**Background**

A purchasing group for municipal pools and holiday parks buys by tender for many small sites. Their attendants vacuum by hand before opening, often alone, and have no workshop. The group needs a commercial pool cleaning robot that runs from a battery, so that no mains lead lies at the poolside.

**Goals**

- Scrub and vacuum the floor of a 20 × 10 m pool at least twice on one charge, and climb and clean the walls.
- Move 27 m³/h of water through the filter, hold 3.1 kg of dirt, and catch particles down to 10 µm.
- Run for 3 hours between charges.
- Let the attendant take over the steering from the poolside at any time.
- Let staff empty the filter without tools, and renew worn driving and scrubbing parts with hand tools.

**Constraints**

- Supply: 12 V, 125 W on average. Protection: IP68.
- Water: chlorinated, 0.4 to 4 m deep, up to 38 °C.
- Floor drain covers stand up to 8 mm proud.
- The cleaner itself, without anything that is carried separately, stands on a trolley bay 480 × 480 mm and 520 mm high.
- No single item that staff carry weighs more than 12 kg dry.
- One person hauls the cleaner out while it is full of dirt and still draining. That puts 220 N on whatever they hold.
- Volume: 1,200 a year.
- Cost: a middle-priced professional machine. Price counts in the tender, but so do repairs.
- The maker assembles and tests in its own hall and has a small machine shop. Its regular suppliers cover machining, castings, sheet metal, springs, plastics and rubber, textiles, surface treatment, electronics, and catalogue motors and seals.

# The design

**What the brief asks of the machine**

Three load cases follow: 220 N at the hand when it is hauled out, its own weight on a vertical wall, and 0.4 bar of water at 4 m. The 12 kg carrying limit decides the layout.

**Design decisions**

1. **The battery floats.** Three hours at 9.8 A take 29 Ah. A 30 Ah pack would leave no reserve for ageing, and would last only 2.4 h with all motors at rated load (12.7 A), so I choose a 40 Ah LiFePO4 pack of 4.4 kg. The cleaner has a budget of 9 kg, and the pieces add up to about 10.0 kg. With the pack aboard it would weigh 14.4 kg, over the limit. A 2.4 GHz remote control also can't reach through water. A floating case carries pack and aerial, and feeds the cleaner through a 5 m tether. Its 2.5 mm² cores lose 0.7 V at 9.8 A (10 m × 0.0175 / 2.5 = 0.07 Ω). The case's hull is 110 mm deep, because at 86 mm it would displace only 5.2 L up to its gasket and have 5.8 kg to carry.

2. **Two tracks, four scrubbing rollers.** Each side has its own drive, so the robot turns on the spot. A belt drives one roller half, and a lugged polyurethane track drives the other. A motor for every roller half would add two 610 g gearmotors and two more sealed shaft exits. PVA foam sleeves, 104 mm across before fitting, do the scrubbing. Side brushes reach past the tracks.

3. **Drive torque.** The gearmotor gives 1.5 N m at 90 rpm. Through 18:40 teeth that is 40.5 rpm, or 13.2 m/min, and 3.3 N m a side. Over a 52 mm radius both sides push with 128 N. Weight in water, jet and suction press the robot to the floor with only about 35 N, so the tracks slip before the motors stall. At the 2.3 N m peak the belt pulls 160 N (2.3 / 0.0143 m). The shaft's bearing then carries about 270 N (160 × 66 / 39), which is light for a 6901. The gearmotor's own output bearing takes the other 110 N, which its supplier has to confirm.

4. **Running gear on steel.** On each side a 2 mm frame of 316 joins four posts and carries both axles, so the cover comes off with the running gear in place. The 10 mm axles span 381 mm. With 220 N standing on the rollers they see about 57 MPa (5.5 N m / 97 mm³).

5. **An axial pump that blows upward.** A centrifugal pump with a side outlet would push the robot sideways. A 69 mm propeller in a 72 mm shroud sends its jet out of the crown, which presses the robot on. The shroud is piloted on the pump housing, so the 1.5 mm tip gap doesn't depend on the dome. The motor takes 100 W and gives 79 W (0.27 N m × 293 rad/s). The other 21 W pass through its aluminium housing into the water.

6. **Holding on a wall.** Four foam floats of 128 × 44 × 58 mm displace 1.3 L and bring the weight in water to about 2.0 kg, or 20 N. I estimate 18 N from the jet and 6.5 N from suction, so with these floats alone the tracks would need a friction coefficient of 0.8, which is a lot on wet tile. The flooded roller tubes have room for more foam. A square core of 54.5 × 54.5 × 110 mm in each displaces another 1.2 L in all and takes off 10 N, so the tracks need at least 0.4. The cores' corners grip the tubes, and water runs past their flats.

7. **Two grades of filter.** Felt alone would clog with leaves and grit. A 250 µm mesh bag therefore stands inside each 5 µm felt bag, and all water passes both. Two felt bags give 0.19 m² of cloth. They stand either side of the motor box, on a bottom plate with rubber inlet flaps that shut when the pump stops.

8. **One dry box.** Gearmotors, controller and the lower part of the pump motor share a PBT-GF30 box with one O-ring under its lid. Each shaft leaves through two pressure-type lip seals, rated at 2 bar, with grease between them. Aluminium housings are hard anodised. Nylon washers part their flanges from the stainless screws.

9. **Lifting.** The handle hangs the robot on the dome's four corner screws, 55 N each. Each screw's boss stands 38 mm out from the chassis's corner. A 2.2 mm gusset, 20 mm deep at its root, ties it back at under 16 MPa even without help from the rim. Full bags keep the robot from climbing out, and staff who hauled on the tether would tip it over, because the tether leaves at one side. A floating 10 mm rope therefore runs from the grip to the float's front carrying loop, with an eye spliced round each. It is 3.8 m long. Its ends lie up to 0.7 m from the tether's, so it is taut at 4.5 m, before the 4.7 m of tether outside dome and float. At 220 N the carrying loop bends at about 14 MPa (5.2 N m / 380 mm³).

10. **Cables.** The tether enters through a split gland, because its moulded plug has to pass the hole. Tether and infrared sensors plug into sealed sockets on the box's lid. The gearmotor leads lie in loops, so the lid can be plugged while it is held clear.

**Making, at 1,200 a year**

- Chassis, side covers, wheels, bottom plate, box, bag frames and case hull: injection moulded, generally with 0.6° of draft. They carry bosses, ribs and seats that a formed sheet can't.
- Dome and case lid: vacuum-formed from sheet and trimmed, since one tool face is enough for large shells with plain walls.
- Tracks: moulded 5 mm short, so that they tension themselves.
- Side frames, brackets and strips: laser-cut 316.
- Drive shafts: turned, ground, and hard-chromed where the seals run.
- Pump and seal housings: turned aluminium.
- Flaps, gaskets and bag cloth: die-cut.
- Bought: motors, seals, bearings, bushes, belts, brushes, connectors, glands, battery pack, radio aerial, hauling line.

**Assembly and service**

1. Fit the lower posts, valves, sensors and motor box to the chassis.
2. Build each drive on the bench, fit it from outside, then add its pulley.
3. Plug pump and sockets into the controller on the lid. Plug in the gearmotors and close the lid. Add shroud and propeller.
4. Build each roller round its foam core, then thread the rollers on their axles. Fit belts and side frames, set the belt rollers, then stretch the tracks on.
5. Add the upper posts, floats and covers, then the dome with its handle.
6. Latch on the bottom plate with its bags.
7. Build the floating case and close it with ten thumb nuts. Splice the hauling line round grip and carrying loop.

To empty the filter, staff turn the robot over, draw back two latches and lift the plate out. Thumb nuts free the bags. For a belt, cover and side frame come off with a screwdriver. For a track, the cover comes off and the upper posts come out, unscrewed from inside the chassis. Side brushes come off with a hex key. For a foam sleeve, track, side frame and belt come off, then the roller half slides off its axle.

**Check against the brief**

- Floor twice on a charge: to be tested. A 0.3 m swath at 13.2 m/min covers about 700 m² in 3 h, before turns and overlap, against 400 m².
- Walls: to be tested. With empty bags the tracks need a friction of 0.4 (10 N / 24.5 N). 3.1 kg of wet sand in the bags adds about 15 N and raises it to 1.0, so walls come first, with empty bags. The buyer has still to be asked whether that order suits; if not, the jet must press harder.
- 27 m³/h: missed. I estimate 24 to 25 m³/h through flaps and clean bags. The jet's 2.6 m/s (18 N / 6.8 kg/s) takes most of the pump's pressure, so outlet and grille must grow, with slots no wider, to keep fingers out. By how much has to be worked out, and it may cost some of the jet's push on the walls.
- 3.1 kg of dirt: to be tested. Wet sand takes about 1.5 L of the mesh bags' 2.4 L, but it lies on the inlet flaps, which must still open. Leaves fill the bags sooner.
- 10 µm: to be tested. The felt is a 5 µm grade, but its sewn seams may let more through.
- 3 h at 125 W: met. A new pack gives 4.1 h at 9.8 A (40 / 9.8), and still 3 h when it has aged to 74% of its capacity. With all motors at rated load (12.7 A) a new one gives 3.1 h.
- 12 V supply: met, 12.8 V nominal.
- Steering from the poolside: missed so far. The float carries the radio and its aerial, but the handset has still to be designed.
- Emptying without tools: met. Repair with hand tools: to be tested, because the track pulls the axles together and they must be held apart while a side frame goes back on. A new foam sleeve, 78 mm in the bore, must also stretch over the cemented 84 mm hub; if it tears, the hub must be made smaller.
- IP68, and chlorinated water at 38 °C: missed so far. The float's charging socket, rated only IP67, must give way to an IP68 one, and the latch springs must change from 304 to 316. Sealing and materials have then to be tested.
- Depth: met for outlet and tether; the seals at 4 m are part of the IP68 test. At 0.4 m the outlet lies 110 mm under water. At 4 m the grip stands 3.6 m below the surface, and tether and hauling line still have slack.
- Drain covers of 8 mm: met on a flat floor with new tracks, with 2 mm to spare under the plate. Worn lugs use up that margin, so tracks must be renewed before they lose 2 mm. A 20 mm cover would catch the plate.
- Trolley bay: met, 428 × 415 × 466 mm over bristles, foam and handle.
- 12 kg an item: met by each alone, at about 10.0 kg, and 5.9 kg for the float against its budget of 5.4 kg. Both are to be weighed. The hauling line adds 0.2 kg and the tether about 0.5 kg. They tie cleaner and float together, about 16.6 kg if lifted at once, which misses the limit, so line and tether each need a coupling that parts by hand. At 5.9 kg the float's gasket should ride about 12 mm above the water.
- 220 N lift: to be tested, above all in the formed dome round its screws. The hauling line has to be tested at 220 N with both its ends, and also in use, because it could tangle with the tether.
- Cost: not costed. Suppliers' prices, tooling and assembly time at 1,200 a year have to be worked out.

**Open points**

Not yet in the model below, and all needed before release:
- a larger outlet and grille
- the handset
- an IP68 charging socket, and latch springs of 316
- couplings in tether and hauling line that part by hand

design.py (build123d, millimetres) builds the pieces and their assembly, and ends with product, the parts list, where each made piece names the folder of its shop programs. Its other words: bodies: what moves as one, the first standing still; joins: how the copies of a body hold; joints: a tree, each at 0 in the pose drawn; after: joints that move first; holds_by: the pair that keeps a setting, or hand, or load; lifted: off the floor for this move; stops: copies that meet at the end of a range; couples: gears, screws, belts and cables; rolls: how it runs on the floor; springs: their two ends; cables: drawn only; order: each copy with the way it comes from, and how far; show: about six seconds of the product at work; comes_out: pulls right out; along: threaded on before the wire is fixed; limbs: a latch, tab or flap that bends as part of its piece; yearly: how many are made in a year; spec: the ratings, loads, sizes and flows of such a product; drives: what moves each axis; tools: tool points with their payload. Part 1 of 4:

FILE: design.py
"""Tracked pool cleaning robot with a floating 12 V battery. x runs along the rollers, the front is -y."""
import functools
import math

from build123d import *


# ---------------------------------------------------------------- general
WALL = 3  # moulded walls
SHEET = 2.5  # thermoformed walls
DRAFT = 0.6  # degrees
LEAN = math.tan(math.radians(DRAFT))
SHUT_OFF = 3.5  # degrees, where one half of a mould shuts on the other
CORNER_R, THIN_CORNER_R, ROOT_R = WALL / 2, 1.2, 0.8  # inside corners of mouldings: between walls, between thinner ones, at ribs and bosses
SEAT_R, GROOVE_R = 0.5, 0.3  # and where another piece lies close by, or an O-ring
PILOT, CLEAR = 3.4, 4.5  # holes for 4.2 mm screws for plastics
SMALL_PILOT, SMALL_CLEAR = 2.3, 3.4  # holes for 2.9 mm screws for plastics
BOSS = 8.6
SEAL_T, SEAL_SET = 1, 0.8  # flat rubber seals under glands and socket, free and squeezed
GLAND_THREAD = 12  # the long thread
ANODISE = 0.04  # what the hard coat closes a bore by
NYLON_T, THIN_NUT_T = 0.8, 2.5  # washers M4, nuts M5

# ---------------------------------------------------------------- rollers and tracks
AXLE_Y, AXLE_Z = 154.5, 52
AXLE_D, JOURNAL_D, AXLE_END = 10, 9.95, 194
AXLE_FLAT, AXLE_FLAT_L = 4, 4.6  # at each end, from the axis; it keys the axle in the side frame
ROLLER_D = 2 * AXLE_Z
TUBE_D, TUBE_BORE, FOAM_BORE = 80, 76, 78  # ABS tube 80 x 2; the foam's free bore
HUB_X, TUBE_X, FOAM_X, WHEEL_X = 1.5, 5, 8, 148  # where each begins, from the middle
HUB_D, SPIGOT = 84, 12
FLOOD_D, FLOOD_PCD, END_PLAY = 12, 54, 1  # holes that let the tubes fill and drain; play of each roller on its axle
CORE_X, CORE_W, CORE_L, CORE_BORE = 22, 54.5, 110, 16  # square foam cores in the tubes, between the spigots; they clear the axle
KEY_W, KEY_L = 8, 6  # lug on hub and wheel, notch in the tube
FLANGED_BUSH_BORE, FLANGED_BUSH_OD, FLANGED_BUSH_L = AXLE_D, 12, 10  # flanged plastic bush 10 x 12 x 10
FLANGED_BUSH_FLANGE, FLANGED_BUSH_T, FLANGED_BUSH_CH = 18, 1, 0.8
TRACK_X, TRACK_W, TRACK_T = 150, 24, 4
TRACK_R, TRACK_SHORT = 46, 0.8  # on its pitch line; how far inside that line it is moulded, all round
TRACK_LUGS, WHEEL_GROOVES = 60, 19
LUG_ROOT, LUG_TIP = 7, 5
TOOTH_H, TOOTH_ROOT, TOOTH_TIP = 2.5, 6, 4  # inside the track
FLANGE_X, FLANGE_D, WHEEL_END, RING_END = 174.5, 94, 186.5, 188  # the ends of its hub and of its toothed ring
IDLER_Y, IDLER_D, IDLER_LIFT = 60.6, 40, 0.5  # tension wheels under the upper run
IDLER_Z = AXLE_Z + TRACK_R - TRACK_T / 2 - TOOTH_H + IDLER_LIFT - IDLER_D / 2
POST_D, POST_SEAT, POST_END, POST_PAD, TOMMY_D = 10, 142, 189.5, 22, 4  # posts between pads on the chassis and the side frames
POST_WASHER_D, POST_WASHER_T = 20, 1.5  # one on each side of the wall spreads a post's bending load
POST_X = POST_SEAT + POST_WASHER_T
POST_Y, POST_Z, IDLER_X = 90, 112, POST_X + 0.2
TAP_DEEP, TAP_DRILL = 12, 15  # M5 in the ends of axles and posts
FRAME_T, FRAME_LOW, FRAME_HIGH, FRAME_END, FRAME_EYE, FRAME_EAR = 2, 42, 97, 166, 20, 5  # steel side frames behind the covers
FRAME_TAB, FRAME_OPENING, FRAME_WINDOW = (16, 26), 37, ((78, 62), (143, 62), (106, 86), (78, 86))
FRAME_X = POST_END + FRAME_T

# ---------------------------------------------------------------- track drives
BELT_PITCH, BELT_TEETH, BELT_W, BELT_X = 5, 93, 9, 178.5  # HTD 465-5M-9
BELT_LAND, BELT_BACK, BELT_TOOTH_R, BELT_TOOTH_AT = 0.57, 1.17, 1.5, 1.1
PULLEY_TEETH, WHEEL_TEETH = 18, 40
PULLEY_R, WHEEL_R = (n * BELT_PITCH / (2 * math.pi) for n in (PULLEY_TEETH, WHEEL_TEETH))
DRIVE_Z = 74
TENSIONER_Y, TENSIONER_Z = 98, 38.2  # set so that it takes up the belt's length
SLOT_Z, SLOT_TRAVEL = 41, 14  # from 2 mm of slack to 6 mm of take-up
BELT_ROLLER_D, BELT_ROLLER_X, BELT_ROLLER_W = 28, 178, 9.8
BELT_POST_D, BELT_POST_HEAD, BELT_POST_FLATS, BELT_POST_T = 12, 16, 14, 2
BELT_POST_X = POST_END - POST_WASHER_T
PULLEY_X, PULLEY_L = 176, 14
GEAR_D, GEAR_L, MOTOR_L, ENCODER_L = 42, 41.5, 60, 9  # planetary gearmotor
GEAR_BOSS, GEAR_PCD, GEAR_SHAFT_L = 25, 34, 22
SHAFT_D, SHAFT_TURN = 8, 52  # of motors and pulleys; the angle at which a pulley's teeth meet the belt's
BEARING_BORE, BEARING_D, BEARING_W = 12, 24, 6  # bearing 6901
LAND_D, LIP_SEAL_D, LIP_SEAL_W = 10, 22, 7  # two lip seals in each shaft exit, with grease between them
SEAT_BORE, SEAL_BORE = BEARING_D - 0.01, LIP_SEAL_D + ANODISE  # 24 K7; 22 H8 once coated
PAD_X = 136  # the motor box's end faces
HOUSING_D, HOUSING_T, HOUSING_PCD = 80, 5, 70
HOUSING_SPIGOT_D, HOUSING_SPIGOT_L, NOSE_D, NOSE_L = 56, 16, 30, 39
HOUSING_BEARING, HOUSING_SEAL, HOUSING_RECESS = 17, 24.2, -5.5  # from the flange's seat
RING_AT, RING_GROOVE_D, RING_GROOVE_W, RING_CORD = -4, 52, 3.4, 2.5
PLATE_T, PLATE_PCD, PLATE_TAP, PLATE_DRILL = 3, 48.5, 6.5, 8
MOTOR_X = PAD_X - HOUSING_SPIGOT_L - PLATE_T
SHAFT_X, COLLAR_D, COLLAR_L, SET_SCREW_AT, SOCKET_L = 121, 16, 23, 6, 20
SHOULDER_D, LAND_END = 14.5, 173.4
PIN_X, PIN_D, PIN_L = 179, 3, 16
CLIP_X = PULLEY_X + PULLEY_L + 0.2

# ---------------------------------------------------------------- chassis
TUB_X, TUB_Y, TUB_Z = 140, 98, 12  # outside, at its lower edge
TUB_KNEE, SHELF_Z, SHELF_Y, TUB_TOP_Y = 76, 116, 118, 141
LEDGE_Z, LEDGE_X, LEDGE_Y = 17, 129, 93
RIM_X, RIM_Y = 171.5, 166
RIM_GUSSET_T, RIM_GUSSET_TIP = 2.2, 9  # under the rim's corners; its depth at the screw's boss
FOOT_X, FOOT_Y, TAB_SIZE, GUSSET_H = 112, 26, (30, 20), 12  # the motor box's feet
VALVE_Y, VALVE_Z, VALVE_D, VALVE_X = 76, 40, 30, 139.8
TETHER_D, TETHER_Y, TETHER_Z, GLAND_SEAT, LEAD_D = 8.5, -53, 121.5, POST_SEAT - 0.3, 4
SPLIT_GLAND_D, SPLIT_GLAND_FLATS, SPLIT_GLAND_THREAD = 20, 24, 9  # its hole passes the tether's plug
FLOAT_X, FLOAT_Y, FLOAT_INBOARD = 72, 124, 10  # its screw; its middle lies inboard of that
FLOAT_SIZE = (128, 44, 58)
SENSOR_Y, SENSOR_PITCH, SENSOR_Z, SENSOR_HOLE_Y, GROMMET_HOLE = 158, 30, 125, 129, 12

# ---------------------------------------------------------------- motor box and pump
BOX_X, BOX_Y, BOX_Z, BOX_TOP = 120, 33, 41.5, 140
BOX_RIM, BOX_RIM_T, LID_T = 13.5, 5, 4
BOX_SCREWS = [(x, y) for x in (-110, -66, -22, 22, 66, 110) for y in (-41.5, 41.5)]
CORD_AT, CORD_D, CORD_GROOVE = 1.5, 3, (4, 2.4)  # the lid's O-ring, from the wall's outside
LID_TOP = BOX_TOP + LID_T
LID_RIB_X, LID_RIB = 122, (2.6, 88, 14)  # across each end of the lid, where no screw holds it on its O-ring
SLEEVE_D, SLEEVE_TOP, SLEEVE_SEAT = 60, LID_TOP + 14, 8  # in the lid, for the pump's housing
CAN_D, CAN_FLANGE_D, CAN_PCD, CAN_ROOF, CAN_NOSE_D, CAN_GROOVE_D = 58, 84, 74, 10, 27, 56
PUMP_D, PUMP_L, PUMP_Z, PUMP_PCD = 52, 95, 194, 36
LEAD_Z = PUMP_Z - PUMP_L - 4  # the box's leads pass under the pump motor, beside the gearmotors
PUMP_BOSS, PUMP_SEAL_Z = 22, 207.5
PROP_Z, PROP_D, PROP_L, PROP_HUB, PROP_BLADES = 236, 69, 20, 12, 3
PROP_PITCH, PROP_SWEEP = (36, 61), 96  # at a blade's leading and trailing edge, and the degrees between them
PROP_OUTLINE = (11, 4.5, 1.5, 0.3, 0, 0, 0.3, 1.5, 4.5)  # how far a blade stays inside PROP_D, in even steps from its leading edge
PROP_ROOT_T, PROP_TIP_T = (1.6, 2.4, 3, 3.2, 3.2, 3, 2.6, 2, 1.6), 0.9  # its thickness there
PROP_SHAFT_D, PROP_FLAT, PROP_SHAFT_L, PROP_SEAT = 6, 5, 7.5, 10.5
SHROUD_BORE, SHROUD_Z, SHROUD_TOP, SHROUD_FLANGE_D, SHROUD_T, SHROUD_DRAFT = 72, 232, 258, 86, 2.5, 1
SHROUD_FOOT, SHROUD_PILOT, SHROUD_PCD, SHROUD_TAP, SHROUD_DRILL = PUMP_Z + CAN_ROOF, 10, 46, 6, 7
DUCT_BORE, DUCT_Z, DUCT_VANES, VANE_Z, BLEED, DUCT_GASKET_T = 74, 262, 5, 264, 1.2, 6
DUCT_KEY_X, DUCT_KEY_D = 36.8, 6  # two pegs key duct, dome and grille together
TETHER_SOCKET_X, SENSOR_SOCKET = -68, (-100, 13)
SOCKET_FLANGE, TETHER_PLUG, SENSOR_PLUG = 4, (18, 50), (10, 32)  # sealed plugs on the lid: across, long
BOARD_X, BOARD_Z, BOARD_SIZE, BOARD_HOLES, BOARD_T = 73, BOX_TOP - 7, (86, 56), (76, 46), 1.6
BOARD_CORNER, BOARD_HOLE = 2, 3.2
PLUGS = {"supply": (-35, 0), "data": (-39, -13), "pump": (-21, -20), "right motor": (-17, 22), "left motor": (17, 22), "front sensor": (38, 11), "rear sensor": (38, 1), "leak": (38, -9)}  # on the board
MEGA_FIT, MICRO_FIT, JST_VH, JST_PH, XT60 = 26, 18, 17, 8, 28  # heights of header and plug, mated
MEGA_FIT_TURNS, MEGA_FIT_PEG, MEGA_FIT_PEG_D = {"supply": 90, "switch": 270, "tether": 0}, (6.2, -3), 3  # a header stands on two pegs

# ---------------------------------------------------------------- bottom plate and filter
TRAY_X, TRAY_Y, TRAY_Z = 136.5, 94.5, 10
TRAY_FLOOR = TRAY_Z + WALL
GUIDE_PLAY, GUIDE_FULL, GUIDE_AT = 0.4, 40, (117, 42)  # fins that centre the plate in the ledge before its latches touch
BAG_Y, BAG_TOP, FELT_T, MESH_T = 68.5, 236, 1, 0.5
COLLAR_SIZE, COLLAR_MOUTH, COLLAR_TOP = (210, 39), (204.4, 34.8), 52  # outside at its root, inside at its top
BAND_W, BAND_T, BAND_SET = 10, 1.6, 1.3  # seals a bag frame in its collar, free and squeezed
CUFF_T, CUFF_SPIGOT, CUFF_NECK, CUFF_W, STUD_X = 2.1, 12, 11, 45, 117  # the bag frame
BAG_Z, STUD_Z = COLLAR_TOP + WALL, COLLAR_TOP - THIN_NUT_T
FINE_BAG = (COLLAR_SIZE[0] + 2 * FELT_T, COLLAR_SIZE[1] + 2 * FELT_T, BAG_TOP - BAG_Z, FELT_T)  # length, width, height, cloth
COARSE_BAG = (*[size - 2 * FELT_T - 2 * CUFF_T - 0.2 for size in FINE_BAG[:2]], FINE_BAG[2] - FELT_T - CUFF_T, MESH_T)
INLET_L, INLET_W, INLET_Y = 170, 18, 74
FLAP_L, FLAP_W, FLAP_T = 178, 32, 1.5
FLAP_SCREW_Y, FLAP_HINGE_Y, FLAP_LIFT = 58, 64.5, 70
HOOP_D, HOOP_X, HOOP_Y, HOOP_R, HOOP_H = 3, 95, 11, 20, 211
LATCH_X, LATCH_Z, LATCH_T, LATCH_W, LATCH_TRAVEL = 100, 28, 6.5, 22, 8
LATCH_POSTS, LATCH_LUG, LATCH_TAIL, LATCH_TIP, LATCH_SEAT = (-29, 11), -46, -59, 35, 4.5  # from LATCH_X
LATCH_RAMP, LATCH_ANGLE, LATCH_LAND = 7.2, 55, 2  # the ramp is longer than the tongue's 6 mm hold, so that the plate snaps in
LATCH_TAKE_UP = (3.5, 1)  # under the tongue: it throws even with sand on the rim
LUG_SIZE, LUG_LIP, LUG_LIP_T = (4.4, 14), 7, 2.5  # a finger draws the latch back by its lug, and lifts the plate by the lug's lip
LUG_END = TRAY_Z + 0.5 - LATCH_Z
LATCH_POST, SPRING_D, SPRING_WIRE, SPRING_FREE = 7, 6, 0.6, 38
KEEPER_Z = LATCH_Z + LATCH_T + 0.3
SPRING_L = LATCH_SEAT - LATCH_POSTS[0] - LATCH_POST / 2

# ---------------------------------------------------------------- dome
DECK_Z, SKIRT_Z = 142, 105
DECK_UNDER = DECK_Z - SHEET
DECK_X, DECK_Y, DECK_CORNER_Y = 178, 194, 181
DECK_SCREW = (167, 161)
ARCH_Z, ARCH_Y, ARCH_FLAT = 122, 162, 92  # the skirt is cut away over the side covers
BROW_Z, BROW_X = 112, 165  # and over the rollers
NOTCH_W, NOTCH_Z = 10, 127  # for the tether
DOME_TOP, SEAT_D, OUTLET_D = 284, 90, 76
RECESS_X, RECESS_Z, RECESS_Y = 159, 180, 47
NICHE_DEEP, NICHE_Z, NICHE_Y = 11.5, 217, 25
# Character lines of the dome: one quarter each, from the middle of the rear to the middle of the side.
DOME_LINES = [
    [(0, 160, 136), (25, 160, 136), (62, 160, 136), (104, 160, 136), (142, 160, 136), (165, 158, 136), (172, 136, 136), (172, 70, 136), (172, 0, 136)],  # foot
    [(0, 156, 146), (25, 156, 146), (62, 156, 146), (104, 156, 146), (141, 155, 146), (163, 153, 146), (170, 133, 146), (170, 68, 146), (170, 0, 146)],
    [(0, 155, 152), (25, 155, 154), (62, 154, 161), (104, 151, 168), (140, 149, 171), (162, 147, 171), (169, 129, 168), (169, 64, 166), (169, 0, 166)],  # belly
    [(0, 153, 157), (25, 152, 161), (62, 147, 176), (103, 137, 189), (138, 130, 193), (161, 127, 193), (168, 112, 189), (168, 56, 186), (168, 0, 186)],  # shoulder
    [(0, 151, 160), (25, 149, 166), (61, 139, 187), (101, 118, 208), (136, 93, 214), (159, 83, 213), (167, 74, 210), (167, 40, 206), (167, 0, 206)],
    [(0, 149, 161), (25, 147, 168), (60, 136, 190), (100, 113, 212), (134, 83, 219), (156, 64, 219), (165, 57, 219), (165, 30, 219), (165, 0, 219)],  # foot of the shield
    [(0, 148, 164), (25, 146, 172), (60, 135, 194), (99, 112, 217), (133, 81, 228), (153, 60, 228), (164, 51, 228), (164, 26, 228), (164, 0, 228)],
    [(0, 148, 173), (25, 146, 181), (59, 135, 204), (98, 111, 229), (131, 79, 245), (150, 57, 246), (161, 45, 243), (162, 23, 243), (162, 0, 243)],  # edge of the shield
    [(0, 147, 180), (25, 144, 187), (59, 132, 210), (97, 108, 235), (129, 76, 251), (147, 55, 252), (158, 42, 251), (159, 21, 251), (159, 0, 251)],
    [(0, 133, 220), (25, 131, 222), (58, 120, 233), (94, 98, 248), (123, 69, 259), (141, 50, 259), (152, 38, 259), (154, 19, 259), (154, 0, 259)],
    [(0, 101, 259), (25, 100, 260), (56, 93, 263), (89, 79, 266), (115, 60, 268), (132, 45, 267), (142, 32, 267), (145, 16, 267), (145, 0, 267)],
    [(0, 72, 278), (23, 72, 278), (50, 70, 278), (81, 63, 277), (106, 52, 274), (121, 39, 273), (129, 27, 273), (132, 13, 273), (133, 0, 273)],  # crease round the crown
    [(0, 59, 280), (19, 59, 280), (39, 56, 280), (61, 50, 280), (80, 41, 280), (92, 31, 280), (99, 21, 280), (102, 10, 280), (103, 0, 280)],
    [(0, 42, 282), (10, 41, 282), (20, 38, 282), (29, 33, 282), (36, 27, 282), (42, 21, 282), (46, 14, 282), (48, 7, 282), (49, 0, 282)],
    [(0, 22, 283), (4, 22, 283), (8, 20, 283), (12, 18, 283), (16, 16, 283), (18, 12, 283), (20, 8, 283), (22, 4, 283), (22, 0, 283)],
]
GRILLE_D, GRILLE_T, GRILLE_UNDER, GRILLE_OPEN, SLOT_W, SLOT_PITCH, SLOTS = 81, 3.5, -2, 71, 5.4, 7.6, 9

# ---------------------------------------------------------------- side covers and brushes
COVER_X, COVER_RIM_X, COVER_TOP_X, COVER_T = 198, 189, 179, 2.5
COVER_LOW, COVER_HIGH, COVER_END, COVER_SHOULDER, COVER_HOOD = 21, 121, 196, 80, 152
RIBS = ((41, 178), (56.5, 184), (72, 178), (88, 156), (104, 116))  # height, half length
RIB_R, RIB_TIP = 1.7, 10  # each runs out to a point
BRUSH_SCREWS, BRUSH_Z, BRUSH_PANEL = (-58, 0, 58), 28, (175, 20)
BRUSH_L, BRUSH_T, BRUSH_H, BRISTLE_L, BRISTLE_LEAN, TUFTS = 84.5, 5, 14, 27, 44, 14
STRIP_T = 4  # tapped strips behind brushes and flaps
BRUSH_X, BRUSH_PITCH = COVER_X - 1 - BRUSH_T, BRUSH_L + 0.5

# ---------------------------------------------------------------- handle
PIVOT_Z, GRIP_Z = 235, 438
SWING = 105.5  # either way, until the arms lie on the dome's shoulders
ARM_L = GRIP_Z - PIVOT_Z
GRIP_D, GRIP_BORE, GRIP_END = 50, 46, 145
HEAD_D, HEAD_MOUTH, HEAD_X = 56, 130, 151
ARM_W, ARM_HUB_D, ARM_X, ARM_HUB_X, ARM_FOOT = 29, 38, 162.2, 179, 15
PIVOT_D, PIVOT_HEAD, PIVOT_SEAT, PIVOT_SLOT, GRIP_SCREW_X = 12, 18, 178, 2, 177.5
PIVOT_M, PIVOT_PITCH, PIVOT_THREAD, PIVOT_RUN_OUT = 8, 1.25, 13, 2
WAVE_GAP, WAVE_T = 0.6, 0.25  # under the pivot's head
ARM_OUTSIDE = ((176, 210), (194, 108), (196, 12))  # three points of each edge: x, height over the pivot
ARM_INSIDE = ((139, 186), (172, 85), (164, 14))
ARM_RIBS, ARM_SLOT = (48, 144), (106, 30, 7)
BRACKET_T, BRACKET_W, BRACKET_LOW, BRACKET_HIGH, BRACKET_EYE = 3, 90, 185, 214, 18
BEND_Z, BEND = 219, 1.5  # the bracket is set to the dome's draft
BRACKET_SCREWS = ((-28, -20), (0, -27), (28, -20))  # from its bend
NUT_PLATE_T = 5

# ---------------------------------------------------------------- floating battery, in its own frame
CASE_AT, CASE_TURN = (625, -28), -26
CASE_Z, CASE_LIP, CASE_LID_LIP = 110, 17, 10  # top of the hull's deck
CASE_GAP = THIN_NUT_T  # the gasket, squeezed down to the bolts' nuts
CASE_LID_Z = CASE_Z + CASE_GAP
CASE_DECK = (155, 241, (117, 198), 90)  # half width, half length, corner, its radius
CASE_FLANGE = (161, 183, (135, 160), 12)
CASE_DOME = (120, 139, (105, 122), 42)
CASE_HULL, HULL_TAPER, HULL_R = (122, 141, (107, 124), 42), 14, 30  # deep enough to float the gasket clear of the water
LOOP_W, CASE_DOME_H = 22, 66
HOLE_TIP, HOLE_NEAR, HOLE_END = (87, 166), 178, (-4, 13)
LID_NOTCH, NOTCH_R = ((88, 166), (112, 150), (134, 140)), 10
PAD_LEAN, PAD_Y, GLAND_AT = 12, 48, (0, 21)
STEP_AT, STEP_DEEP, VENT_AT = (48, 80), 30, (-70, 99)  # a step in each rear corner of the lid; the vent stands on one
KNOBS = [(s * x, y) for s in (-1, 1) for x, y in ((38, -157), (125, -112), (137, 0), (125, 112), (38, 157))]
PANEL_W, PANEL_Y, PANEL_LEAN, PANEL_BLEND = 138, -143, 19, 4
SOCKET_AT, SWITCH_AT, SOCKET_W, SOCKET_T, SOCKET_HOLES = (0, 34), (41, 37), 37, 2.6, 29  # on the panel; circular connector, shell 17
CAP_D, CAP_H, CAP_FLANGE_D, CAP_FLANGE_T, CAP_PCD, CAP_FACETS, CAP_TURN = 70, 22, 100, 4.5, 87, 12, 3
CAP_GAP = 0.05  # the cap stands on its O-ring
CAP_GROOVE = 1.8  # deep; the ring is thick and soft (50 Shore A), so that it follows the lid between the screws
GASKET_T = 4
PACK_SIZE, PACK_Z = (168, 140, 96), 6
STRAP_W, STRAP_T, STRAP_SCREW, STRAP_Z, STRAP_HOLE = 30, 1.5, 96, 22, 5
STRAP_PAD_X, STRAP_PAD_T, STRAP_PAD_SET = 70, 3, 2  # foam between strap and pack, free and squeezed
STRAP_SPAN, STRAP_TOP, STRAP_FOOT = PACK_SIZE[0] / 2 + 1.3, PACK_Z + PACK_SIZE[2] + STRAP_PAD_SET - STRAP_Z, STRAP_SCREW + 8
RADIO_Y, RADIO_Z, RADIO_SIZE, RADIO_HOLES = -95, 28, (104, 40), (96, 32)
RADIO_PLUGS = {"pack": (-43, 0), "charger": (-33, -14), "switch": (-10, -7), "tether": (7, -8), "data": (21, -16), "leak": (38, -16), "aerial": (34, 10)}  # on the board

# A side's own frame: x toward its driven wheel, y up, z outward. The two sides are alike, turned half round.
SIDES = [Rot(0, 0, turn) * Plane.YZ.location for turn in (180, 0)]  # the robot's right (-x), its left
BENT = Pos(0, 0, 2 * BRACKET_T) * Rot(-BEND, 0, 0) * Pos(0, 0, -2 * BRACKET_T)  # a bracket's foot, seen from its eye
BRACKETS = [side * Pos(0, BEND_Z, RECESS_X) for side in SIDES]
SEATS = [bracket * BENT for bracket in BRACKETS]


# ================================================================ shapes that several pieces use
def half_section(*points):
    """A half section (radius, height) to revolve about z. A third number rounds that corner."""
    with BuildSketch(Plane.XZ) as section:
        with BuildLine():
            Polyline(*[point[:2] for point in points], close=True)
        make_face()
        for x, z, r in (point for point in points if len(point) > 2):
            fillet(section.vertices().sort_by_distance((x, z))[0], r)
    return section.sketch


def pin(d, z0, z1, x=0, y=0, draft=DRAFT):
    """A boss or core pin, d across at z0, that tapers toward z1."""
    at = Plane((x, y, z0), z_dir=(0, 0, z1 - z0))
    tip = d / 2 - abs(z1 - z0) * math.tan(math.radians(draft))
    return Solid.make_cone(d / 2, tip, abs(z1 - z0), at) if draft else Solid.make_cylinder(d / 2, abs(z1 - z0), at)


def bore(d, z0, z1, x=0, y=0):
    return pin(d, z0, z1, x, y, 0)


def pad(length, width, r, z0, z1, x=0, y=0, draft=DRAFT):
    """A pad, rib or pocket with round corners, of that size at z0, that tapers toward z1."""
    less = abs(z1 - z0) * math.tan(math.radians(draft))
    with BuildPart() as part:
        for z, inset in ((z0, 0), (z1, less)):
            with BuildSketch(Plane((x, y, z))):
                if r:
                    RectangleRounded(length - 2 * inset, width - 2 * inset, max(r - inset, r / 2))
                else:
                    Rectangle(length - 2 * inset, width - 2 * inset)
        loft(ruled=True)
    return part.part


def edges_at(shape, z):
    """Those that lie in that level."""
    return shape.edges().filter_by(lambda e: all(abs((e @ t).Z - z) < 0.001 for t in (0, 0.3, 0.6)))


def rounded_end(shape, z, r):
    """A pad or pocket with the edges of its end at z rounded."""
    with BuildPart() as part:
        add(shape)
        fillet(edges_at(part, z), r)
    return part.part


def rooted(rib, z, r=ROOT_R):
    """A rib or boss that stands or hangs on the level z, with its root rounded into that level."""
    box = rib.bounding_box()
    middle = box.center()
    with BuildPart() as part:
        add(rib)
        add(pad(box.size.X + 4 * r, box.size.Y + 4 * r, 0, z, z - math.copysign(1, middle.Z - z), middle.X, middle.Y, 0))
        fillet([e for face in part.faces() for root in face.inner_wires() for e in edges_at(root, z)], r)
        split(bisect_by=Plane.XY.offset(z), keep=Keep.TOP if middle.Z > z else Keep.BOTTOM)
    return part.part


def blended(sleeve, bosses):
    """An upright sleeve and the bosses along it, with the creases between them rounded."""
    with BuildPart() as part:
        add([sleeve, *bosses])
        fillet([e for e in new_edges(sleeve, *bosses, combined=part.part) if abs((e % 0.5).Z) > 0.9], THIN_CORNER_R)
    return part.part


def barrel(half_x, half_y, corner, r, inset=0, z=0):
    """An outline of four arcs with round corners; with inset, a parallel to it."""
    x, y = corner
    side_r, end_r = (y * y / (half_x - x) + half_x - x) / 2, (x * x / (half_y - y) + half_y - y) / 2
    with BuildSketch() as outline:
        with BuildLine():
            for _ in range(20):  # where the two arcs cross
                x = half_x - side_r + math.sqrt((side_r - inset) ** 2 - y * y)
                y = half_y - end_r + math.sqrt((end_r - inset) ** 2 - x * x)
            for s in (-1, 1):
                ThreePointArc((s * x, -y), (s * (half_x - inset), 0), (s * x, y))
                ThreePointArc((-x, s * y), (0, s * (half_y - inset)), (x, s * y))
        make_face()
        fillet(outline.vertices(), r - inset)
    return outline.sketch.moved(Pos(0, 0, z))


def polar(r, degrees):
    return r * math.cos(math.radians(degrees)), r * math.sin(math.radians(degrees))


def circle_of(pcd, count=4, start=45):
    return [polar(pcd / 2, start + k * 360 / count) for k in range(count)]


def corners(x, y):
    return [(s * x, t * y) for s in (-1, 1) for t in (-1, 1)]


def blend(points, steps):
    """Points on the smooth curve (a cubic B-spline) that these points steer."""
    out = []
    for i in range(len(points) - 3):
        a, b, c, d = points[i:i + 4]
        for t in (k / steps for k in range(steps + (i == len(points) - 4))):
            out.append((a * (1 - t) ** 3 + b * (3 * t ** 3 - 6 * t * t + 4) + c * (3 * t * (1 + t - t * t) + 1) + d * t ** 3) / 6)
    return out


def flowing_body(lines, inset=0, steps=3):
    """A solid lofted through character lines, mirrored both ways. With inset, the room behind a wall that thick."""
    rings = []
    for quarter in lines:
        half = quarter + [(x, -y, z) for x, y, z in quarter[-2::-1]]
        ring = [Vector(p) for p in half + [(-x, y, z) for x, y, z in half[-2:0:-1]]]
        rings.append(blend(ring[-1:] + ring + ring[:2], 2)[:-1])
    ribs = [blend([rib[0] * 2 - rib[1], *rib, rib[-1] * 2 - rib[-2]], steps) for rib in zip(*rings)]
    count, last, wires = len(ribs), len(ribs[0]) - 1, []
    for j in range(last + 1):
        points = []
        for i, rib in enumerate(ribs):
            out = (rib[min(j + 1, last)] - rib[max(j - 1, 0)]).cross(ribs[(i + 1) % count][j] - ribs[i - 1][j]).normalized()
            p = rib[j] - out * inset
            points.append(Vector(p.X, p.Y, rib[j].Z - inset) if j in (0, last) else p)
        wires.append(Wire([Edge.make_spline(points, periodic=True, parameters=list(range(count + 1)))]))
    return Solid.make_loft(wires)


def wraps(wheels):
    """For a belt that runs anticlockwise round wheels (x, y, r): the angles at which it meets and leaves each. A wheel on its back has a negative r."""
    leave = []
    for (x0, y0, r0), (x1, y1, r1) in zip(wheels, wheels[1:] + wheels[:1]):
        leave.append(math.degrees(math.atan2(y1 - y0, x1 - x0) - math.acos((r0 - r1) / math.hypot(x1 - x0, y1 - y0))))
    return [(a, a + (b - a) % math.copysign(360, r)) for a, b, (_, _, r) in zip(leave[-1:] + leave, leave, wheels)]


def belt_line(wheels, out=0):
    """The belt's outline, that far outside its pitch line."""
    arcs = [[Vector(x, y) + Vector(polar(r + out, t)) for t in (a, (a + b) / 2, b)] for (x, y, r), (a, b) in zip(wheels, wraps(wheels))]
    return Wire([e for arc, to in zip(arcs, arcs[1:] + arcs[:1]) for e in (Edge.make_three_point_arc(*arc), Edge.make_line(arc[2], to[0]))])


def belt_teeth(wheels, count):
    """Where each tooth stands, x pointing out of the loop; one lies on the first wheel, at its angle 0."""
    line, (x, y, r) = belt_line(wheels), wheels[0]
    first = line.param_at_point((x + r, y, 0))
    places = [(line.position_at(u), line.tangent_at(u)) for u in ((first + k / count) % 1 for k in range(count))]
    return [Location(p, math.degrees(math.atan2(t.Y, t.X)) - 90) for p, t in places]


# ================================================================ dome and grille
def deck_body(inset):
    """The deck with its skirt: nearly upright, then a round shoulder that is longer at front and rear."""
    shoulder_x, shoulder_y, shoulder_h, skirt_lean = 5.5, 12, 7, 1
    rows = [(SKIRT_Z - 3 * inset, 0.9 * inset, 0.9 * inset)]
    for angle in range(0, 91, 15):
        c, s = polar(1, angle)
        rows.append((DECK_Z - shoulder_h + (shoulder_h - inset) * s, *(skirt_lean + a - (a - inset) * c for a in (shoulder_x, shoulder_y))))
    with BuildPart() as deck:
        for group, ruled in ((rows[:2], True), (rows[1:], False)):
            for z, in_x, in_y in group:
                with BuildSketch(Plane.XY.offset(z)) as outline:
                    with BuildLine():
                        x, y = DECK_X - in_x, DECK_CORNER_Y - in_y
                        for s in (-1, 1):
                            Line((s * x, -y), (s * x, y))
                            ThreePointArc((-x, s * y), (0, s * (DECK_Y - in_y)), (x, s * y))
                    make_face()
                    fillet(outline.vertices(), 9 - in_x)
            loft(ruled=ruled)
    return deck.part


def scoop(deep, z, half, r, flare, grow, rim=0):
    """A recess in the dome's side, open at the top; its floor lies that deep behind the brackets' seat. rim rounds its mouth."""
    low, top = z - BEND_Z - grow, half + grow + 110 * math.tan(math.radians(flare))
    with BuildPart() as recess:
        with BuildSketch(Plane.XY.offset(-deep - grow)) as outline:
            Polygon((-half - grow, low), (half + grow, low), (top, low + 110), (-top, low + 110), align=None)
            fillet(outline.vertices().group_by(Axis.Y)[0], r + grow)
        extrude(amount=40)
        fillet([e for e in recess.faces().sort_by(Axis.Z)[0].edges() if e.center().Y < low + 100], 1 + grow)
        if rim:
            add(pad(2 * top + 12, 120, 0, -grow, 40, 0, low + 50, 0))
            fillet([e for e in recess.edges() if abs(e.center().Z + grow) < 0.01 and low - 5 < e.center().Y < low + 100 and abs(e.center().X) < top], rim - grow)
    return [seat * recess.part for seat in SEATS]


@functools.cache
def dome_body(inset):
    """The dome's outside, or with inset the tool that it is formed on."""
    with BuildPart() as body:
        add(flowing_body(DOME_LINES, inset))
        add(scoop(0, RECESS_Z, RECESS_Y, 9, 3, inset), mode=Mode.SUBTRACT)  # for the brackets
        add(scoop(NICHE_DEEP, NICHE_Z, NICHE_Y, 16, 4, inset, 4), mode=Mode.SUBTRACT)  # for the pivots' nuts
        skin = body.faces().sort_by(SortBy.AREA)[-1]
        fillet([e for e in skin.edges() if RECESS_Z - 10 < e.bounding_box().min.Z < DOME_TOP - 10], 0.6 if inset else 2.8)
        add(pin(SEAT_D + 14 - inset, DOME_TOP - 7 - inset, DOME_TOP - inset, draft=45))  # the grille's seat
        add(deck_body(inset))
    return body.part


def arch(top, half, flat=0):
    """What is trimmed off the skirt's lower edge."""
    with BuildSketch() as outline:
        with BuildLine():
            if flat:
                for s in (-1, 1):
                    TangentArc((s * flat, top), (s * half, SKIRT_Z), tangent=(s, 0))
                Line((-flat, top), (flat, top))
            else:
                ThreePointArc((-half, SKIRT_Z), (0, top), (half, SKIRT_Z))
            Polyline((-half, SKIRT_Z), (-half, SKIRT_Z - 10), (half, SKIRT_Z - 10), (half, SKIRT_Z))
        make_face()
    return outline.sketch


def make_dome():
    with BuildPart() as dome:
        add(dome_body(0))
        add(dome_body(SHEET), mode=Mode.SUBTRACT)
        with BuildSketch(Plane.YZ):
            add(arch(ARCH_Z, ARCH_Y, ARCH_FLAT))
        with BuildSketch(Plane.XZ):
            add(arch(BROW_Z, BROW_X))
        extrude(amount=DECK_Y + 1, both=True, mode=Mode.SUBTRACT)
        with BuildSketch(Plane.YZ.offset(-DECK_X - 1)):  # notch for the tether
            with Locations((TETHER_Y, NOTCH_Z - NOTCH_W / 2)):
                SlotCenterToCenter(NOTCH_W, NOTCH_W, rotation=90)
        extrude(amount=10, mode=Mode.SUBTRACT)
        holes = [bore(OUTLET_D, DOME_TOP - 10, DOME_TOP + 1)] + [bore(CLEAR, DECK_Z - 4, DECK_Z + 1, x, y) for x, y in corners(*DECK_SCREW)]
        holes += [bore(DUCT_KEY_D, DOME_TOP - 10, DOME_TOP + 1, s * DUCT_KEY_X) for s in (-1, 1)]  # under the grille's rim
        holes += [seat * bore(5.5, -4, 1, u, v) for seat in SEATS for u, v in BRACKET_SCREWS]
        add(holes, mode=Mode.SUBTRACT)
    return dome.part


def make_grille():
    """z = 0 on the dome's seat. Two rows of slots. Its screw springs the hub 0.5 down onto the duct's, so that the rims clamp the dome."""
    with BuildPart() as grille:
        add(pin(GRILLE_D, 0, GRILLE_T, draft=8))
        fillet(grille.edges().sort_by(Axis.Z)[-1], 1.2)
        add(pin(OUTLET_D - 0.4, 0, GRILLE_UNDER))  # spigot in the dome's hole
        flare = 0.3  # the bars thin toward the pump
        with BuildSketch(Plane.XY.offset(GRILLE_UNDER)):
            with GridLocations(SLOT_PITCH, 0, SLOTS, 1):
                Rectangle(SLOT_W + 2 * flare, GRILLE_D)
            Circle(GRILLE_OPEN / 2 + flare, mode=Mode.INTERSECT)
            Rectangle(GRILLE_D, 4 - 2 * flare, mode=Mode.SUBTRACT)
            Circle(6.6 - flare, mode=Mode.SUBTRACT)
        extrude(amount=GRILLE_T - GRILLE_UNDER, taper=math.degrees(math.atan(flare / (GRILLE_T - GRILLE_UNDER))), mode=Mode.SUBTRACT)
        add([pad(4, DUCT_KEY_D, 0, GRILLE_UNDER, 0, s * (DUCT_KEY_X + 1.5)) for s in (-1, 1)], mode=Mode.SUBTRACT)  # for the duct's pegs
        add(bore(CLEAR, -3, GRILLE_T), mode=Mode.SUBTRACT)
        add(bore(8.4, 0.8, GRILLE_T), mode=Mode.SUBTRACT)
    return grille.part


# ================================================================ side covers
def cover_outline(inset=0, z=0):
    with BuildSketch(Plane.XY.offset(z)) as outline:
        with BuildLine():
            brow, nose = (183, 83), (COVER_END - 1, AXLE_Z - 5)
            for s in (-1, 1):
                top = TangentArc((s * COVER_SHOULDER, COVER_HIGH), (s * brow[0], brow[1]), tangent=(s, 0))
                tip = TangentArc(top @ 1, (s * nose[0], nose[1]), tangent=top % 1)
                run = (tip @ 1).Y - COVER_LOW
                turn = math.acos(abs((tip % 1).X))
                TangentArc(tip @ 1, ((tip @ 1).X - s * run / math.tan(turn / 2), COVER_LOW), tangent=tip % 1)
            ends = (tip @ 1).X - run / math.tan(turn / 2)
            Line((-ends, COVER_LOW), (ends, COVER_LOW))
            Line((-COVER_SHOULDER, COVER_HIGH), (COVER_SHOULDER, COVER_HIGH))
        make_face()
        if inset:
            offset(amount=-inset)
    return outline.sketch


@functools.cache
def cover_body(inset):
    """A pan, open inward; z = 0 is its outer face."""
    depth = COVER_X - COVER_TOP_X
    with BuildPart() as pan:
        loft([cover_outline(inset + (z + depth) / 40, z) for z in (-depth, -inset)], ruled=True)
        fillet(pan.faces().sort_by(Axis.Z)[-1].edges(), 8 - inset)
    return pan.part


def cover_back():
    """The room behind the cover's rim: only the top wall runs on under the deck."""
    rim, top = COVER_RIM_X - COVER_X, COVER_TOP_X - COVER_X
    return pad(600, 400, 0, rim, top - 40, draft=0) - pad(2 * COVER_HOOD, 50, 0, rim, top, 0, COVER_HIGH + 5, 10)


def make_side_cover():
    """In a side's frame, with z = 0 on its outer face."""
    rim, under = COVER_RIM_X - COVER_X, -COVER_T
    axles, posts = ([(s * u, v) for s in (-1, 1)] for u, v in ((AXLE_Y, AXLE_Z), (POST_Y, POST_Z)))
    frame = FRAME_X - COVER_X
    panel_v = COVER_LOW + BRUSH_PANEL[1] / 2
    with BuildPart() as cover:
        add(cover_body(0))
        add(cover_body(COVER_T), mode=Mode.SUBTRACT)
        add(cover_back(), mode=Mode.SUBTRACT)
        for v, half in RIBS:
            with BuildSketch(Plane((0, v, -0.3))):
                with BuildLine():
                    Line((RIB_TIP - half, RIB_R), (half - RIB_TIP, RIB_R))
                    for s in (-1, 1):
                        TangentArc((s * (half - RIB_TIP), RIB_R), (s * (half + 1), 0), tangent=(s, 0))
                    Line((-half - 1, 0), (half + 1, 0))
                make_face()
            revolve(axis=Axis((0, v, -0.3), (1, 0, 0)), revolution_arc=180)
        add(pad(*BRUSH_PANEL, 1, rim, 1.5, 0, panel_v))  # the brush holder
        fillet(cover.edges(Select.NEW).filter_by(lambda e: (e @ 0.5).Z < under + 0.001 and cover_body(COVER_T - 0.1).is_inside(e @ 0.5)), ROOT_R)  # on the inside
        add(rounded_end(pad(BRUSH_PANEL[0] - 4, BRUSH_PANEL[1], 0, rim - 1, under + 1.5, 0, panel_v - 2), under + 1.5, SEAT_R), mode=Mode.SUBTRACT)
        for u, v in axles:
            add([pin(15, under, 2, u, v, 3), pin(15.5, under, frame + 0.1, u, v)])
            add(pin(AXLE_D + 1.6, frame, frame + 1.5, u, v, 30), mode=Mode.SUBTRACT)
            add([bore(AXLE_D + 0.15, rim, AXLE_END - COVER_X, u, v), bore(5.5, rim, 0, u, v), bore(10.4, AXLE_END + COVER_T - COVER_X, 3, u, v)], mode=Mode.SUBTRACT)
        for u, v in posts:
            add(pin(15, under, frame, u, v) & cover_body(1))
            add([bore(5.5, rim, 0, u, v), pin(11.6, 1, frame + COVER_T, u, v)], mode=Mode.SUBTRACT)
        for u in BRUSH_SCREWS:
            add(bore(CLEAR, rim, 2, u, BRUSH_Z), mode=Mode.SUBTRACT)
            add(Solid.make_cone(CLEAR / 2, 4.6, 4.6 - CLEAR / 2, Plane((u, BRUSH_Z, 1.5 - 4.6 + CLEAR / 2))), mode=Mode.SUBTRACT)
    return cover.part


def make_side_frame():
    """In a side's frame. It ties the four posts together and carries both axles and the belt's tensioner, with the cover on or off."""
    (tab_w, tab_low), apex = FRAME_TAB, POST_Z + FRAME_EAR * math.sqrt(2)
    ear, tab = apex - FRAME_HIGH, FRAME_LOW - tab_low
    top = [(FRAME_END, FRAME_LOW), (FRAME_END, FRAME_LOW + FRAME_EYE), (POST_Y + ear, FRAME_HIGH), (POST_Y, apex), (POST_Y - ear, FRAME_HIGH)]
    low = [(TENSIONER_Y - tab_w / 2, FRAME_LOW), (TENSIONER_Y - tab_w / 2, tab_low), (TENSIONER_Y + tab_w / 2, tab_low), (TENSIONER_Y + tab_w / 2 + tab, FRAME_LOW)]
    with BuildPart() as frame:
        with BuildSketch() as flat:
            Polygon(*low, *top, *[(-u, v) for u, v in top[::-1]], align=None)
            for s in (-1, 1):
                Polygon(*[(s * u, v) for u, v in FRAME_WINDOW[::s]], align=None, mode=Mode.SUBTRACT)
            fillet(flat.vertices(), FRAME_EAR)
            with Locations((0, DRIVE_Z)):
                Circle(FRAME_OPENING / 2, mode=Mode.SUBTRACT)
            with Locations([(s * u, v) for s in (-1, 1) for u, v in ((POST_Y, POST_Z), (IDLER_Y, IDLER_Z))]):
                Circle(5.2 / 2, mode=Mode.SUBTRACT)
            with Locations((TENSIONER_Y, SLOT_Z)):
                SlotCenterToCenter(SLOT_TRAVEL, 5.3, rotation=90, mode=Mode.SUBTRACT)
            with Locations([(s * AXLE_Y, AXLE_Z) for s in (-1, 1)]):
                Circle(AXLE_D / 2 + 0.1, mode=Mode.SUBTRACT)
            with Locations([(s * (AXLE_Y + AXLE_FLAT + 1.15), AXLE_Z) for s in (-1, 1)]):  # the flats of these holes
                Rectangle(2, AXLE_D)
        extrude(amount=FRAME_T)
    return frame.part


def make_side_brush():
    """A bought block of nylon tufts: x along it, y up, z = 0 at its back."""
    with BuildPart() as brush:
        Box(BRUSH_L, BRUSH_H, BRUSH_T, align=(Align.CENTER, Align.CENTER, Align.MIN))
        way = Vector(0, -math.cos(math.radians(BRISTLE_LEAN)), math.sin(math.radians(BRISTLE_LEAN)))
        pitch, tufts = BRUSH_L / TUFTS, []
        for k in range(TUFTS):
            root = Vector((k + 0.5) * pitch - BRUSH_L / 2, 1 - BRUSH_H / 2, 1.3)
            tufts.append(Solid.make_cone(1.7, pitch / 2 - 0.05, BRISTLE_L, Plane(root, z_dir=way)))
        add(tufts)
        hole = BRUSH_SCREWS[-1] - BRUSH_PITCH / 2
        add([bore(CLEAR, 0, BRUSH_T, u, 0) for u in (-BRUSH_PITCH / 2, -hole, hole, BRUSH_PITCH / 2)], mode=Mode.SUBTRACT)
    return brush.part


def make_clamp_strip():  # holds two brush blocks, or an inlet flap
    with BuildPart() as strip:
        with BuildSketch():
            RectangleRounded(2 * BRUSH_SCREWS[-1] + 24, 12, 2)
            with Locations([(u, 0) for u in BRUSH_SCREWS]):
                Circle(2, mode=Mode.SUBTRACT)
        extrude(amount=STRIP_T)
    return strip.part


# ================================================================ handle
def arm_side(wall=0):
    """The arm from the front; with wall, the channel inside it, which is open outward."""
    (x0, v0), mid_in, (x2, v2) = ARM_INSIDE
    with BuildSketch(Plane.ZY) as side:
        with BuildLine():
            top, mid, low = ((x + (wall and 30), v) for x, v in ARM_OUTSIDE)
            ThreePointArc((x0 + wall * 1.15, v0), (mid_in[0] + wall, mid_in[1]), (x2 + wall, v2))
            foot = (low[0] - 14, 0.5 - ARM_FOOT - wall)
            Polyline((x2 + wall, v2), (x2 + wall, -ARM_FOOT - wall), foot)
            outside = ThreePointArc(top, mid, low)
            TangentArc(low, foot, tangent=outside % 1)
            crown = (HEAD_X + 8, ARM_L + 21 + 3 * wall)
            Line(top, crown) if wall else TangentArc(top, crown, tangent=-(outside % 0))
            Line(crown, (x0 + wall * 1.15, v0))
        make_face()
    return side.sketch


def arm_bar(width, lean):
    """The arm's thickness, with its draft."""
    with BuildPart() as bar:
        with BuildSketch(Plane.XZ):
            Polygon(*[(s * (width / 2 - lean * (z - ARM_X)), z) for s, z in ((-1, 120), (1, 120), (1, 240), (-1, 240))], align=None)
        extrude(amount=250, both=True)
    return bar.part


def arm_head(d):
    with BuildPart() as head:
        with BuildSketch(Plane.XZ):
            with BuildLine():
                Polyline((0, HEAD_X + d / 2), (0, HEAD_MOUTH), (d / 2 + LEAN * (HEAD_X - HEAD_MOUTH), HEAD_MOUTH), (d / 2, HEAD_X))
                RadiusArc((d / 2, HEAD_X), (0, HEAD_X + d / 2), -d / 2)
            make_face()
        revolve(axis=Axis.Z)
    return Pos(0, ARM_L) * head.part.rotate(Axis.Z, 90)

def make_handle_arm():
    """z along the pivot, from the robot's middle; y toward the grip."""
    with BuildPart() as arm:
        extrude(arm_side(), amount=ARM_W, both=True)
        add(arm_bar(ARM_W, LEAN), mode=Mode.INTERSECT)
        add(arm_head(HEAD_D))
        fillet(arm.edges(Select.NEW), THIN_CORNER_R)
        add(pin(ARM_HUB_D, ARM_X, ARM_HUB_X))
        with BuildPart(mode=Mode.SUBTRACT) as channel:  # less its ribs, the pivot's boss, the hub's rim and the head
            extrude(arm_side(WALL), amount=ARM_W, both=True)
            add(arm_bar(ARM_W - 2 * WALL, -LEAN), mode=Mode.INTERSECT)
            web = [channel.faces().sort_by_distance((0, v, x))[0] for x, v in (ARM_INSIDE[1], (ARM_X, 0))]
            fillet([e for face in web for e in face.edges() if abs((e @ 0.5).X) > 1], CORNER_R)
            add([pad(ARM_W, 2.4, 0, ARM_X - 8, 205, 0, v) & Solid.extrude(arm_side().face().moved(Pos(ARM_W, 0, -3)), (-2 * ARM_W, 0, 0)) for v in ARM_RIBS], mode=Mode.SUBTRACT)
            fillet(channel.edges(Select.NEW).filter_by(lambda e: any(abs((e @ 0.5).Y - v) < 2 for v in ARM_RIBS)), ROOT_R)
            add(pin(PIVOT_HEAD + 0.6, ARM_X, PIVOT_SEAT, draft=1), mode=Mode.SUBTRACT)
            fillet(channel.edges(Select.NEW), THIN_CORNER_R)
            add((pin(ARM_HUB_D, ARM_X, ARM_HUB_X) - pin(ARM_HUB_D - 5, ARM_HUB_X, ARM_X)) & pad(ARM_HUB_D, ARM_HUB_D, 0, ARM_X, ARM_HUB_X, 0, -ARM_HUB_D / 2), mode=Mode.SUBTRACT)
            add(arm_head(HEAD_D), mode=Mode.SUBTRACT)
            fillet(channel.edges(Select.NEW), ROOT_R)
        add(arm_head(GRIP_D + 0.2), mode=Mode.SUBTRACT)
        add(pin(12, GRIP_SCREW_X, GRIP_SCREW_X - 4, 0, ARM_L))
        add([bore(CLEAR, HEAD_X, 190, 0, ARM_L), bore(8.6, GRIP_SCREW_X, 190, 0, ARM_L)], mode=Mode.SUBTRACT)
        add([pin(PIVOT_D + 0.2, (ARM_X + PIVOT_SEAT) / 2, end, draft=-DRAFT) for end in (ARM_X - 1, 190)], mode=Mode.SUBTRACT)
        for s in (-1, 1):  # the hub's ears are cored from behind
            add(pad(2, 11, 0.8, ARM_X, ARM_HUB_X - 2.5, s * 15, 0), mode=Mode.SUBTRACT)
        v, length, width = ARM_SLOT
        add(pad(width, length, 3, 180, 160, 0, v), mode=Mode.SUBTRACT)
    return arm.part


def make_grip():
    with BuildPart() as grip:
        with BuildSketch():
            Circle(GRIP_D / 2)
            Circle(GRIP_BORE / 2, mode=Mode.SUBTRACT)
        extrude(amount=GRIP_END, both=True)
    return grip.part


def make_grip_plug():  # cemented in, so that the grip floats
    r, top = GRIP_BORE / 2 - 0.05, GRIP_SCREW_X - 4 - GRIP_END
    with BuildPart() as plug:
        revolve(half_section((0, 0), (r - 2.5, 0, THIN_CORNER_R), (r - 2.35, -10), (r - 0.6, -10), (r - 0.1, -9), (r, 0), (GRIP_D / 2 - 0.3, 0), (GRIP_D / 2 - 0.4, 2.5),
                             (5, 2.5, THIN_CORNER_R), (4.5, top), (0, top)), Axis.Z)
        add(pin(PILOT, top, top - 14), mode=Mode.SUBTRACT)
        add(pin(4.6, 0, top - 17), mode=Mode.SUBTRACT)
    return plug.part


def bracket_outline():
    """y = 0 on the bend."""
    low, high, eye = (z - BEND_Z for z in (BRACKET_LOW, BRACKET_HIGH, PIVOT_Z))
    with BuildSketch() as outline:
        with Locations((0, low)):
            Rectangle(BRACKET_W, high - low, align=(Align.CENTER, Align.MIN))
            Rectangle(2 * BRACKET_EYE, eye - low, align=(Align.CENTER, Align.MIN))
        with Locations((0, eye)):
            Circle(BRACKET_EYE)
        fillet(outline.vertices().group_by(Axis.Y)[0], 10)
        fillet([v for v in outline.vertices() if abs(v.Y - high) < 0.01], 4)
        with Locations(BRACKET_SCREWS):
            Circle(5.5 / 2, mode=Mode.SUBTRACT)
        with Locations((0, eye)):
            Circle(PIVOT_M / 2 + 0.1, mode=Mode.SUBTRACT)
    return outline.sketch


def make_handle_bracket():
    with BuildPart() as bracket:
        extrude(bracket_outline(), amount=BRACKET_T)
        foot = split(bisect_by=Plane.XZ, keep=Keep.TOP, mode=Mode.PRIVATE)
        split(bisect_by=Plane.XZ, keep=Keep.BOTTOM)
        revolve(bracket.faces().sort_by(Axis.Y)[0], Axis((0, 0, 2 * BRACKET_T), (-1, 0, 0)), BEND)
        add(BENT * foot)
    return bracket.part


def make_nut_plate():  # behind the dome's wall
    with BuildPart() as plate:
        with BuildSketch():
            with Locations((0, BRACKET_SCREWS[0][1] - 2)):
                RectangleRounded(76, 24, 6)
            with Locations(BRACKET_SCREWS):
                Circle(2.5, mode=Mode.SUBTRACT)
        extrude(amount=NUT_PLATE_T)
    return plate.part


def pivot_profile():
    """From the tip: the thread, which runs out inside the bracket; the shoulder, the journal, the head."""
    m, r, head, neck = PIVOT_M / 2, PIVOT_D / 2, PIVOT_HEAD / 2, PIVOT_SEAT + WAVE_GAP - RECESS_X - BRACKET_T
    return [(m - 0.8, -PIVOT_THREAD), (m, 0.8 - PIVOT_THREAD), (m, 0), (r - 0.3, 0), (r, 0.3), (r, neck), (head, neck), (head, neck + 3.5), (head - 0.5, neck + 4)]


def make_pivot_pin():  # z = 0 at its shoulder, on the bracket
    outside = pivot_profile()
    with BuildPart() as pivot:
        revolve(half_section((0, outside[0][1]), *outside, (0, outside[-1][1])), Axis.Z)
        with Locations((0, 0, outside[-1][1])):
            Box(3 * PIVOT_D, PIVOT_SLOT, 2 * PIVOT_SLOT, mode=Mode.SUBTRACT)
    return pivot.part


# ================================================================ floating battery
def case_dome_line(inset, z):
    half_x, half_y, (x, y), r = CASE_DOME
    a, b = half_x - inset, half_y - inset
    steer = ((0, 1.003), (0.3, 1), (0.56, 0.975), (0.77, 0.93), (0.9, 0.82), (0.95, 0.65), (0.985, 0.44), (1, 0.22), (1.003, 0))
    return [(a * u, b * v, z) for u, v in steer]


PANEL = Plane((0, PANEL_Y, SHEET), x_dir=(1, 0, 0), z_dir=(0, -math.cos(math.radians(PANEL_LEAN)), math.sin(math.radians(PANEL_LEAN))))
SIDE_PAD = Plane((CASE_DOME[0] + 3, PAD_Y, SHEET), x_dir=(0, 1, 0), z_dir=(math.cos(math.radians(PAD_LEAN)), 0, math.sin(math.radians(PAD_LEAN))))


def leaning_block(face, width, top, r, inset, crown=0):
    """A flat face for fittings that stands out of the lid's dome, with draft and round edges."""
    with BuildPart() as block:
        with BuildSketch(face.offset(-inset)):
            with BuildLine():
                half, high = width / 2 - inset, top - inset * (1 - face.z_dir.Z) / face.y_dir.Z
                ends = [(s * (half - 6), high + 2 * inset * crown / half) for s in (-1, 1)]
                Polyline(ends[0], (-half - 1, -10), (half + 1, -10), ends[1])
                ThreePointArc(ends[0], (0, high + crown + 0.1), ends[1])
            make_face()
        extrude(amount=-60, dir=(face.z_dir.X, face.z_dir.Y, 0))
        fillet([e for e in block.edges() if e.center().Z > 0 and (e.center() - face.origin).dot(face.z_dir) > -45], r - inset)
    return block.part


@functools.cache
def case_lid_body(inset):
    """z = 0 under the lid's flange. With inset, the tool that it is formed on."""
    top = CASE_DOME_H + SHEET
    lines = [case_dome_line(*row) for row in ((-12, -1.5), (-3, 2), (2, 6), (4, 16), (6.5, 29), (11.5, 45), (22, 58), (44, top - 4), (72, top - 1.5), (100, top - 1))]
    with BuildPart() as body:
        add(flowing_body(lines, inset, 2))
        with BuildPart(mode=Mode.SUBTRACT) as step:  # the steps at the rear
            add([pad(90 + 2 * inset, 70 + 2 * inset, 12 + inset, top + 10, top - STEP_DEEP - inset, s * (STEP_AT[0] + 41), STEP_AT[1] + 31, 6) for s in (-1, 1)])
            fillet(step.edges().group_by(Axis.Z)[0], 2 + inset)
        fillet([e for e in body.faces().sort_by(SortBy.AREA)[-1].edges() if e.center().Y > 60 and e.bounding_box().min.Z > 20], 4 - inset)
        add(PANEL.location * pad(PANEL_W - 30, 30, 0, -inset - 1, 20, draft=0), mode=Mode.SUBTRACT)  # the dome's foot stays behind the panel
        add(leaning_block(SIDE_PAD, 52, 43, 7, inset))  # for the tether's gland
        add(pin(CAP_FLANGE_D + 24 - inset, top - 10 - inset, top - inset, draft=45))
        with BuildPart() as flange:
            lip = CASE_LID_LIP + 3 * inset
            loft([barrel(*CASE_FLANGE, inset + (z + CASE_LID_LIP) / 20, z) for z in (-lip, SHEET - inset)], ruled=True)
            fillet(flange.faces().sort_by(Axis.Z)[-1].edges(), 5.5 - inset)
        add(leaning_block(PANEL, PANEL_W, 59, 8, inset, 5))
        fillet(body.edges(Select.NEW), PANEL_BLEND + inset)
    return body.part


def lid_notch(s, t):
    """The corners are trimmed off where the carrying loops pass."""
    (x0, y0), (x1, y1), (x2, y2) = LID_NOTCH
    with BuildLine() as trim:
        FilletPolyline(*[(s * x, t * y) for x, y in ((x0, y0 + 22), (x0, y0), (x1, y1), (x2, y2), (x2 + 26, y2))], radius=NOTCH_R)
    return trim.wire()


def case_lid_holes():
    """Each as a plane on the lid's outside, and a diameter."""
    top = CASE_DOME_H + SHEET
    holes = [(Plane((x, y, SHEET)), 6) for x, y in KNOBS] + [(Plane((0, 0, top)), 20)] + [(Plane((x, y, top)), 4.5) for x, y in circle_of(CAP_PCD, 4, CAP_TURN)]
    holes += [(Plane((*VENT_AT, top - STEP_DEEP)), 12.2)]
    on_panel = [(SOCKET_AT, 24), (SWITCH_AT, 12.2)] + [((SOCKET_AT[0] + u, SOCKET_AT[1] + v), 3.4) for u, v in corners(SOCKET_HOLES / 2, SOCKET_HOLES / 2)]
    return holes + [(PANEL.shift_origin(PANEL.from_local_coords(at)), d) for at, d in on_panel] + [(SIDE_PAD.shift_origin(SIDE_PAD.from_local_coords(GLAND_AT)), 16.2)]


def make_case_lid():
    with BuildPart() as lid:
        add(case_lid_body(0))
        add(case_lid_body(SHEET), mode=Mode.SUBTRACT)
        with BuildSketch():
            for s, t in corners(1, 1):
                with BuildLine():
                    add(trim := lid_notch(s, t))
                    Polyline(trim @ 0, (s * CASE_FLANGE[1], t * CASE_FLANGE[1]), trim @ 1)
                make_face()
        extrude(amount=20, both=True, mode=Mode.SUBTRACT)
        add([Solid.make_cylinder(d / 2, 5, at.offset(-4)) for at, d in case_lid_holes()], mode=Mode.SUBTRACT)
    return lid.part


def hand_hole(grow, z):
    """Between a carrying loop and the lid."""
    with BuildSketch() as hole:
        with BuildLine():
            (x, y), near, far = HOLE_TIP, HOLE_NEAR - grow, CASE_DECK[1] - LOOP_W + grow
            ThreePointArc((-x, y - grow), (0, near), (x, y - grow))
            ends = [(s * (x - HOLE_END[0] + 0.7 * grow), y + HOLE_END[1] + 0.7 * grow) for s in (1, -1)]
            ThreePointArc(ends[0], (0, far), ends[1])
            for s, end in zip((1, -1), ends):
                ThreePointArc((s * x, y - grow), (s * (x + 6.5 + grow), y + 6), end)
        make_face()
    return hole.sketch.moved(Pos(0, 0, z))
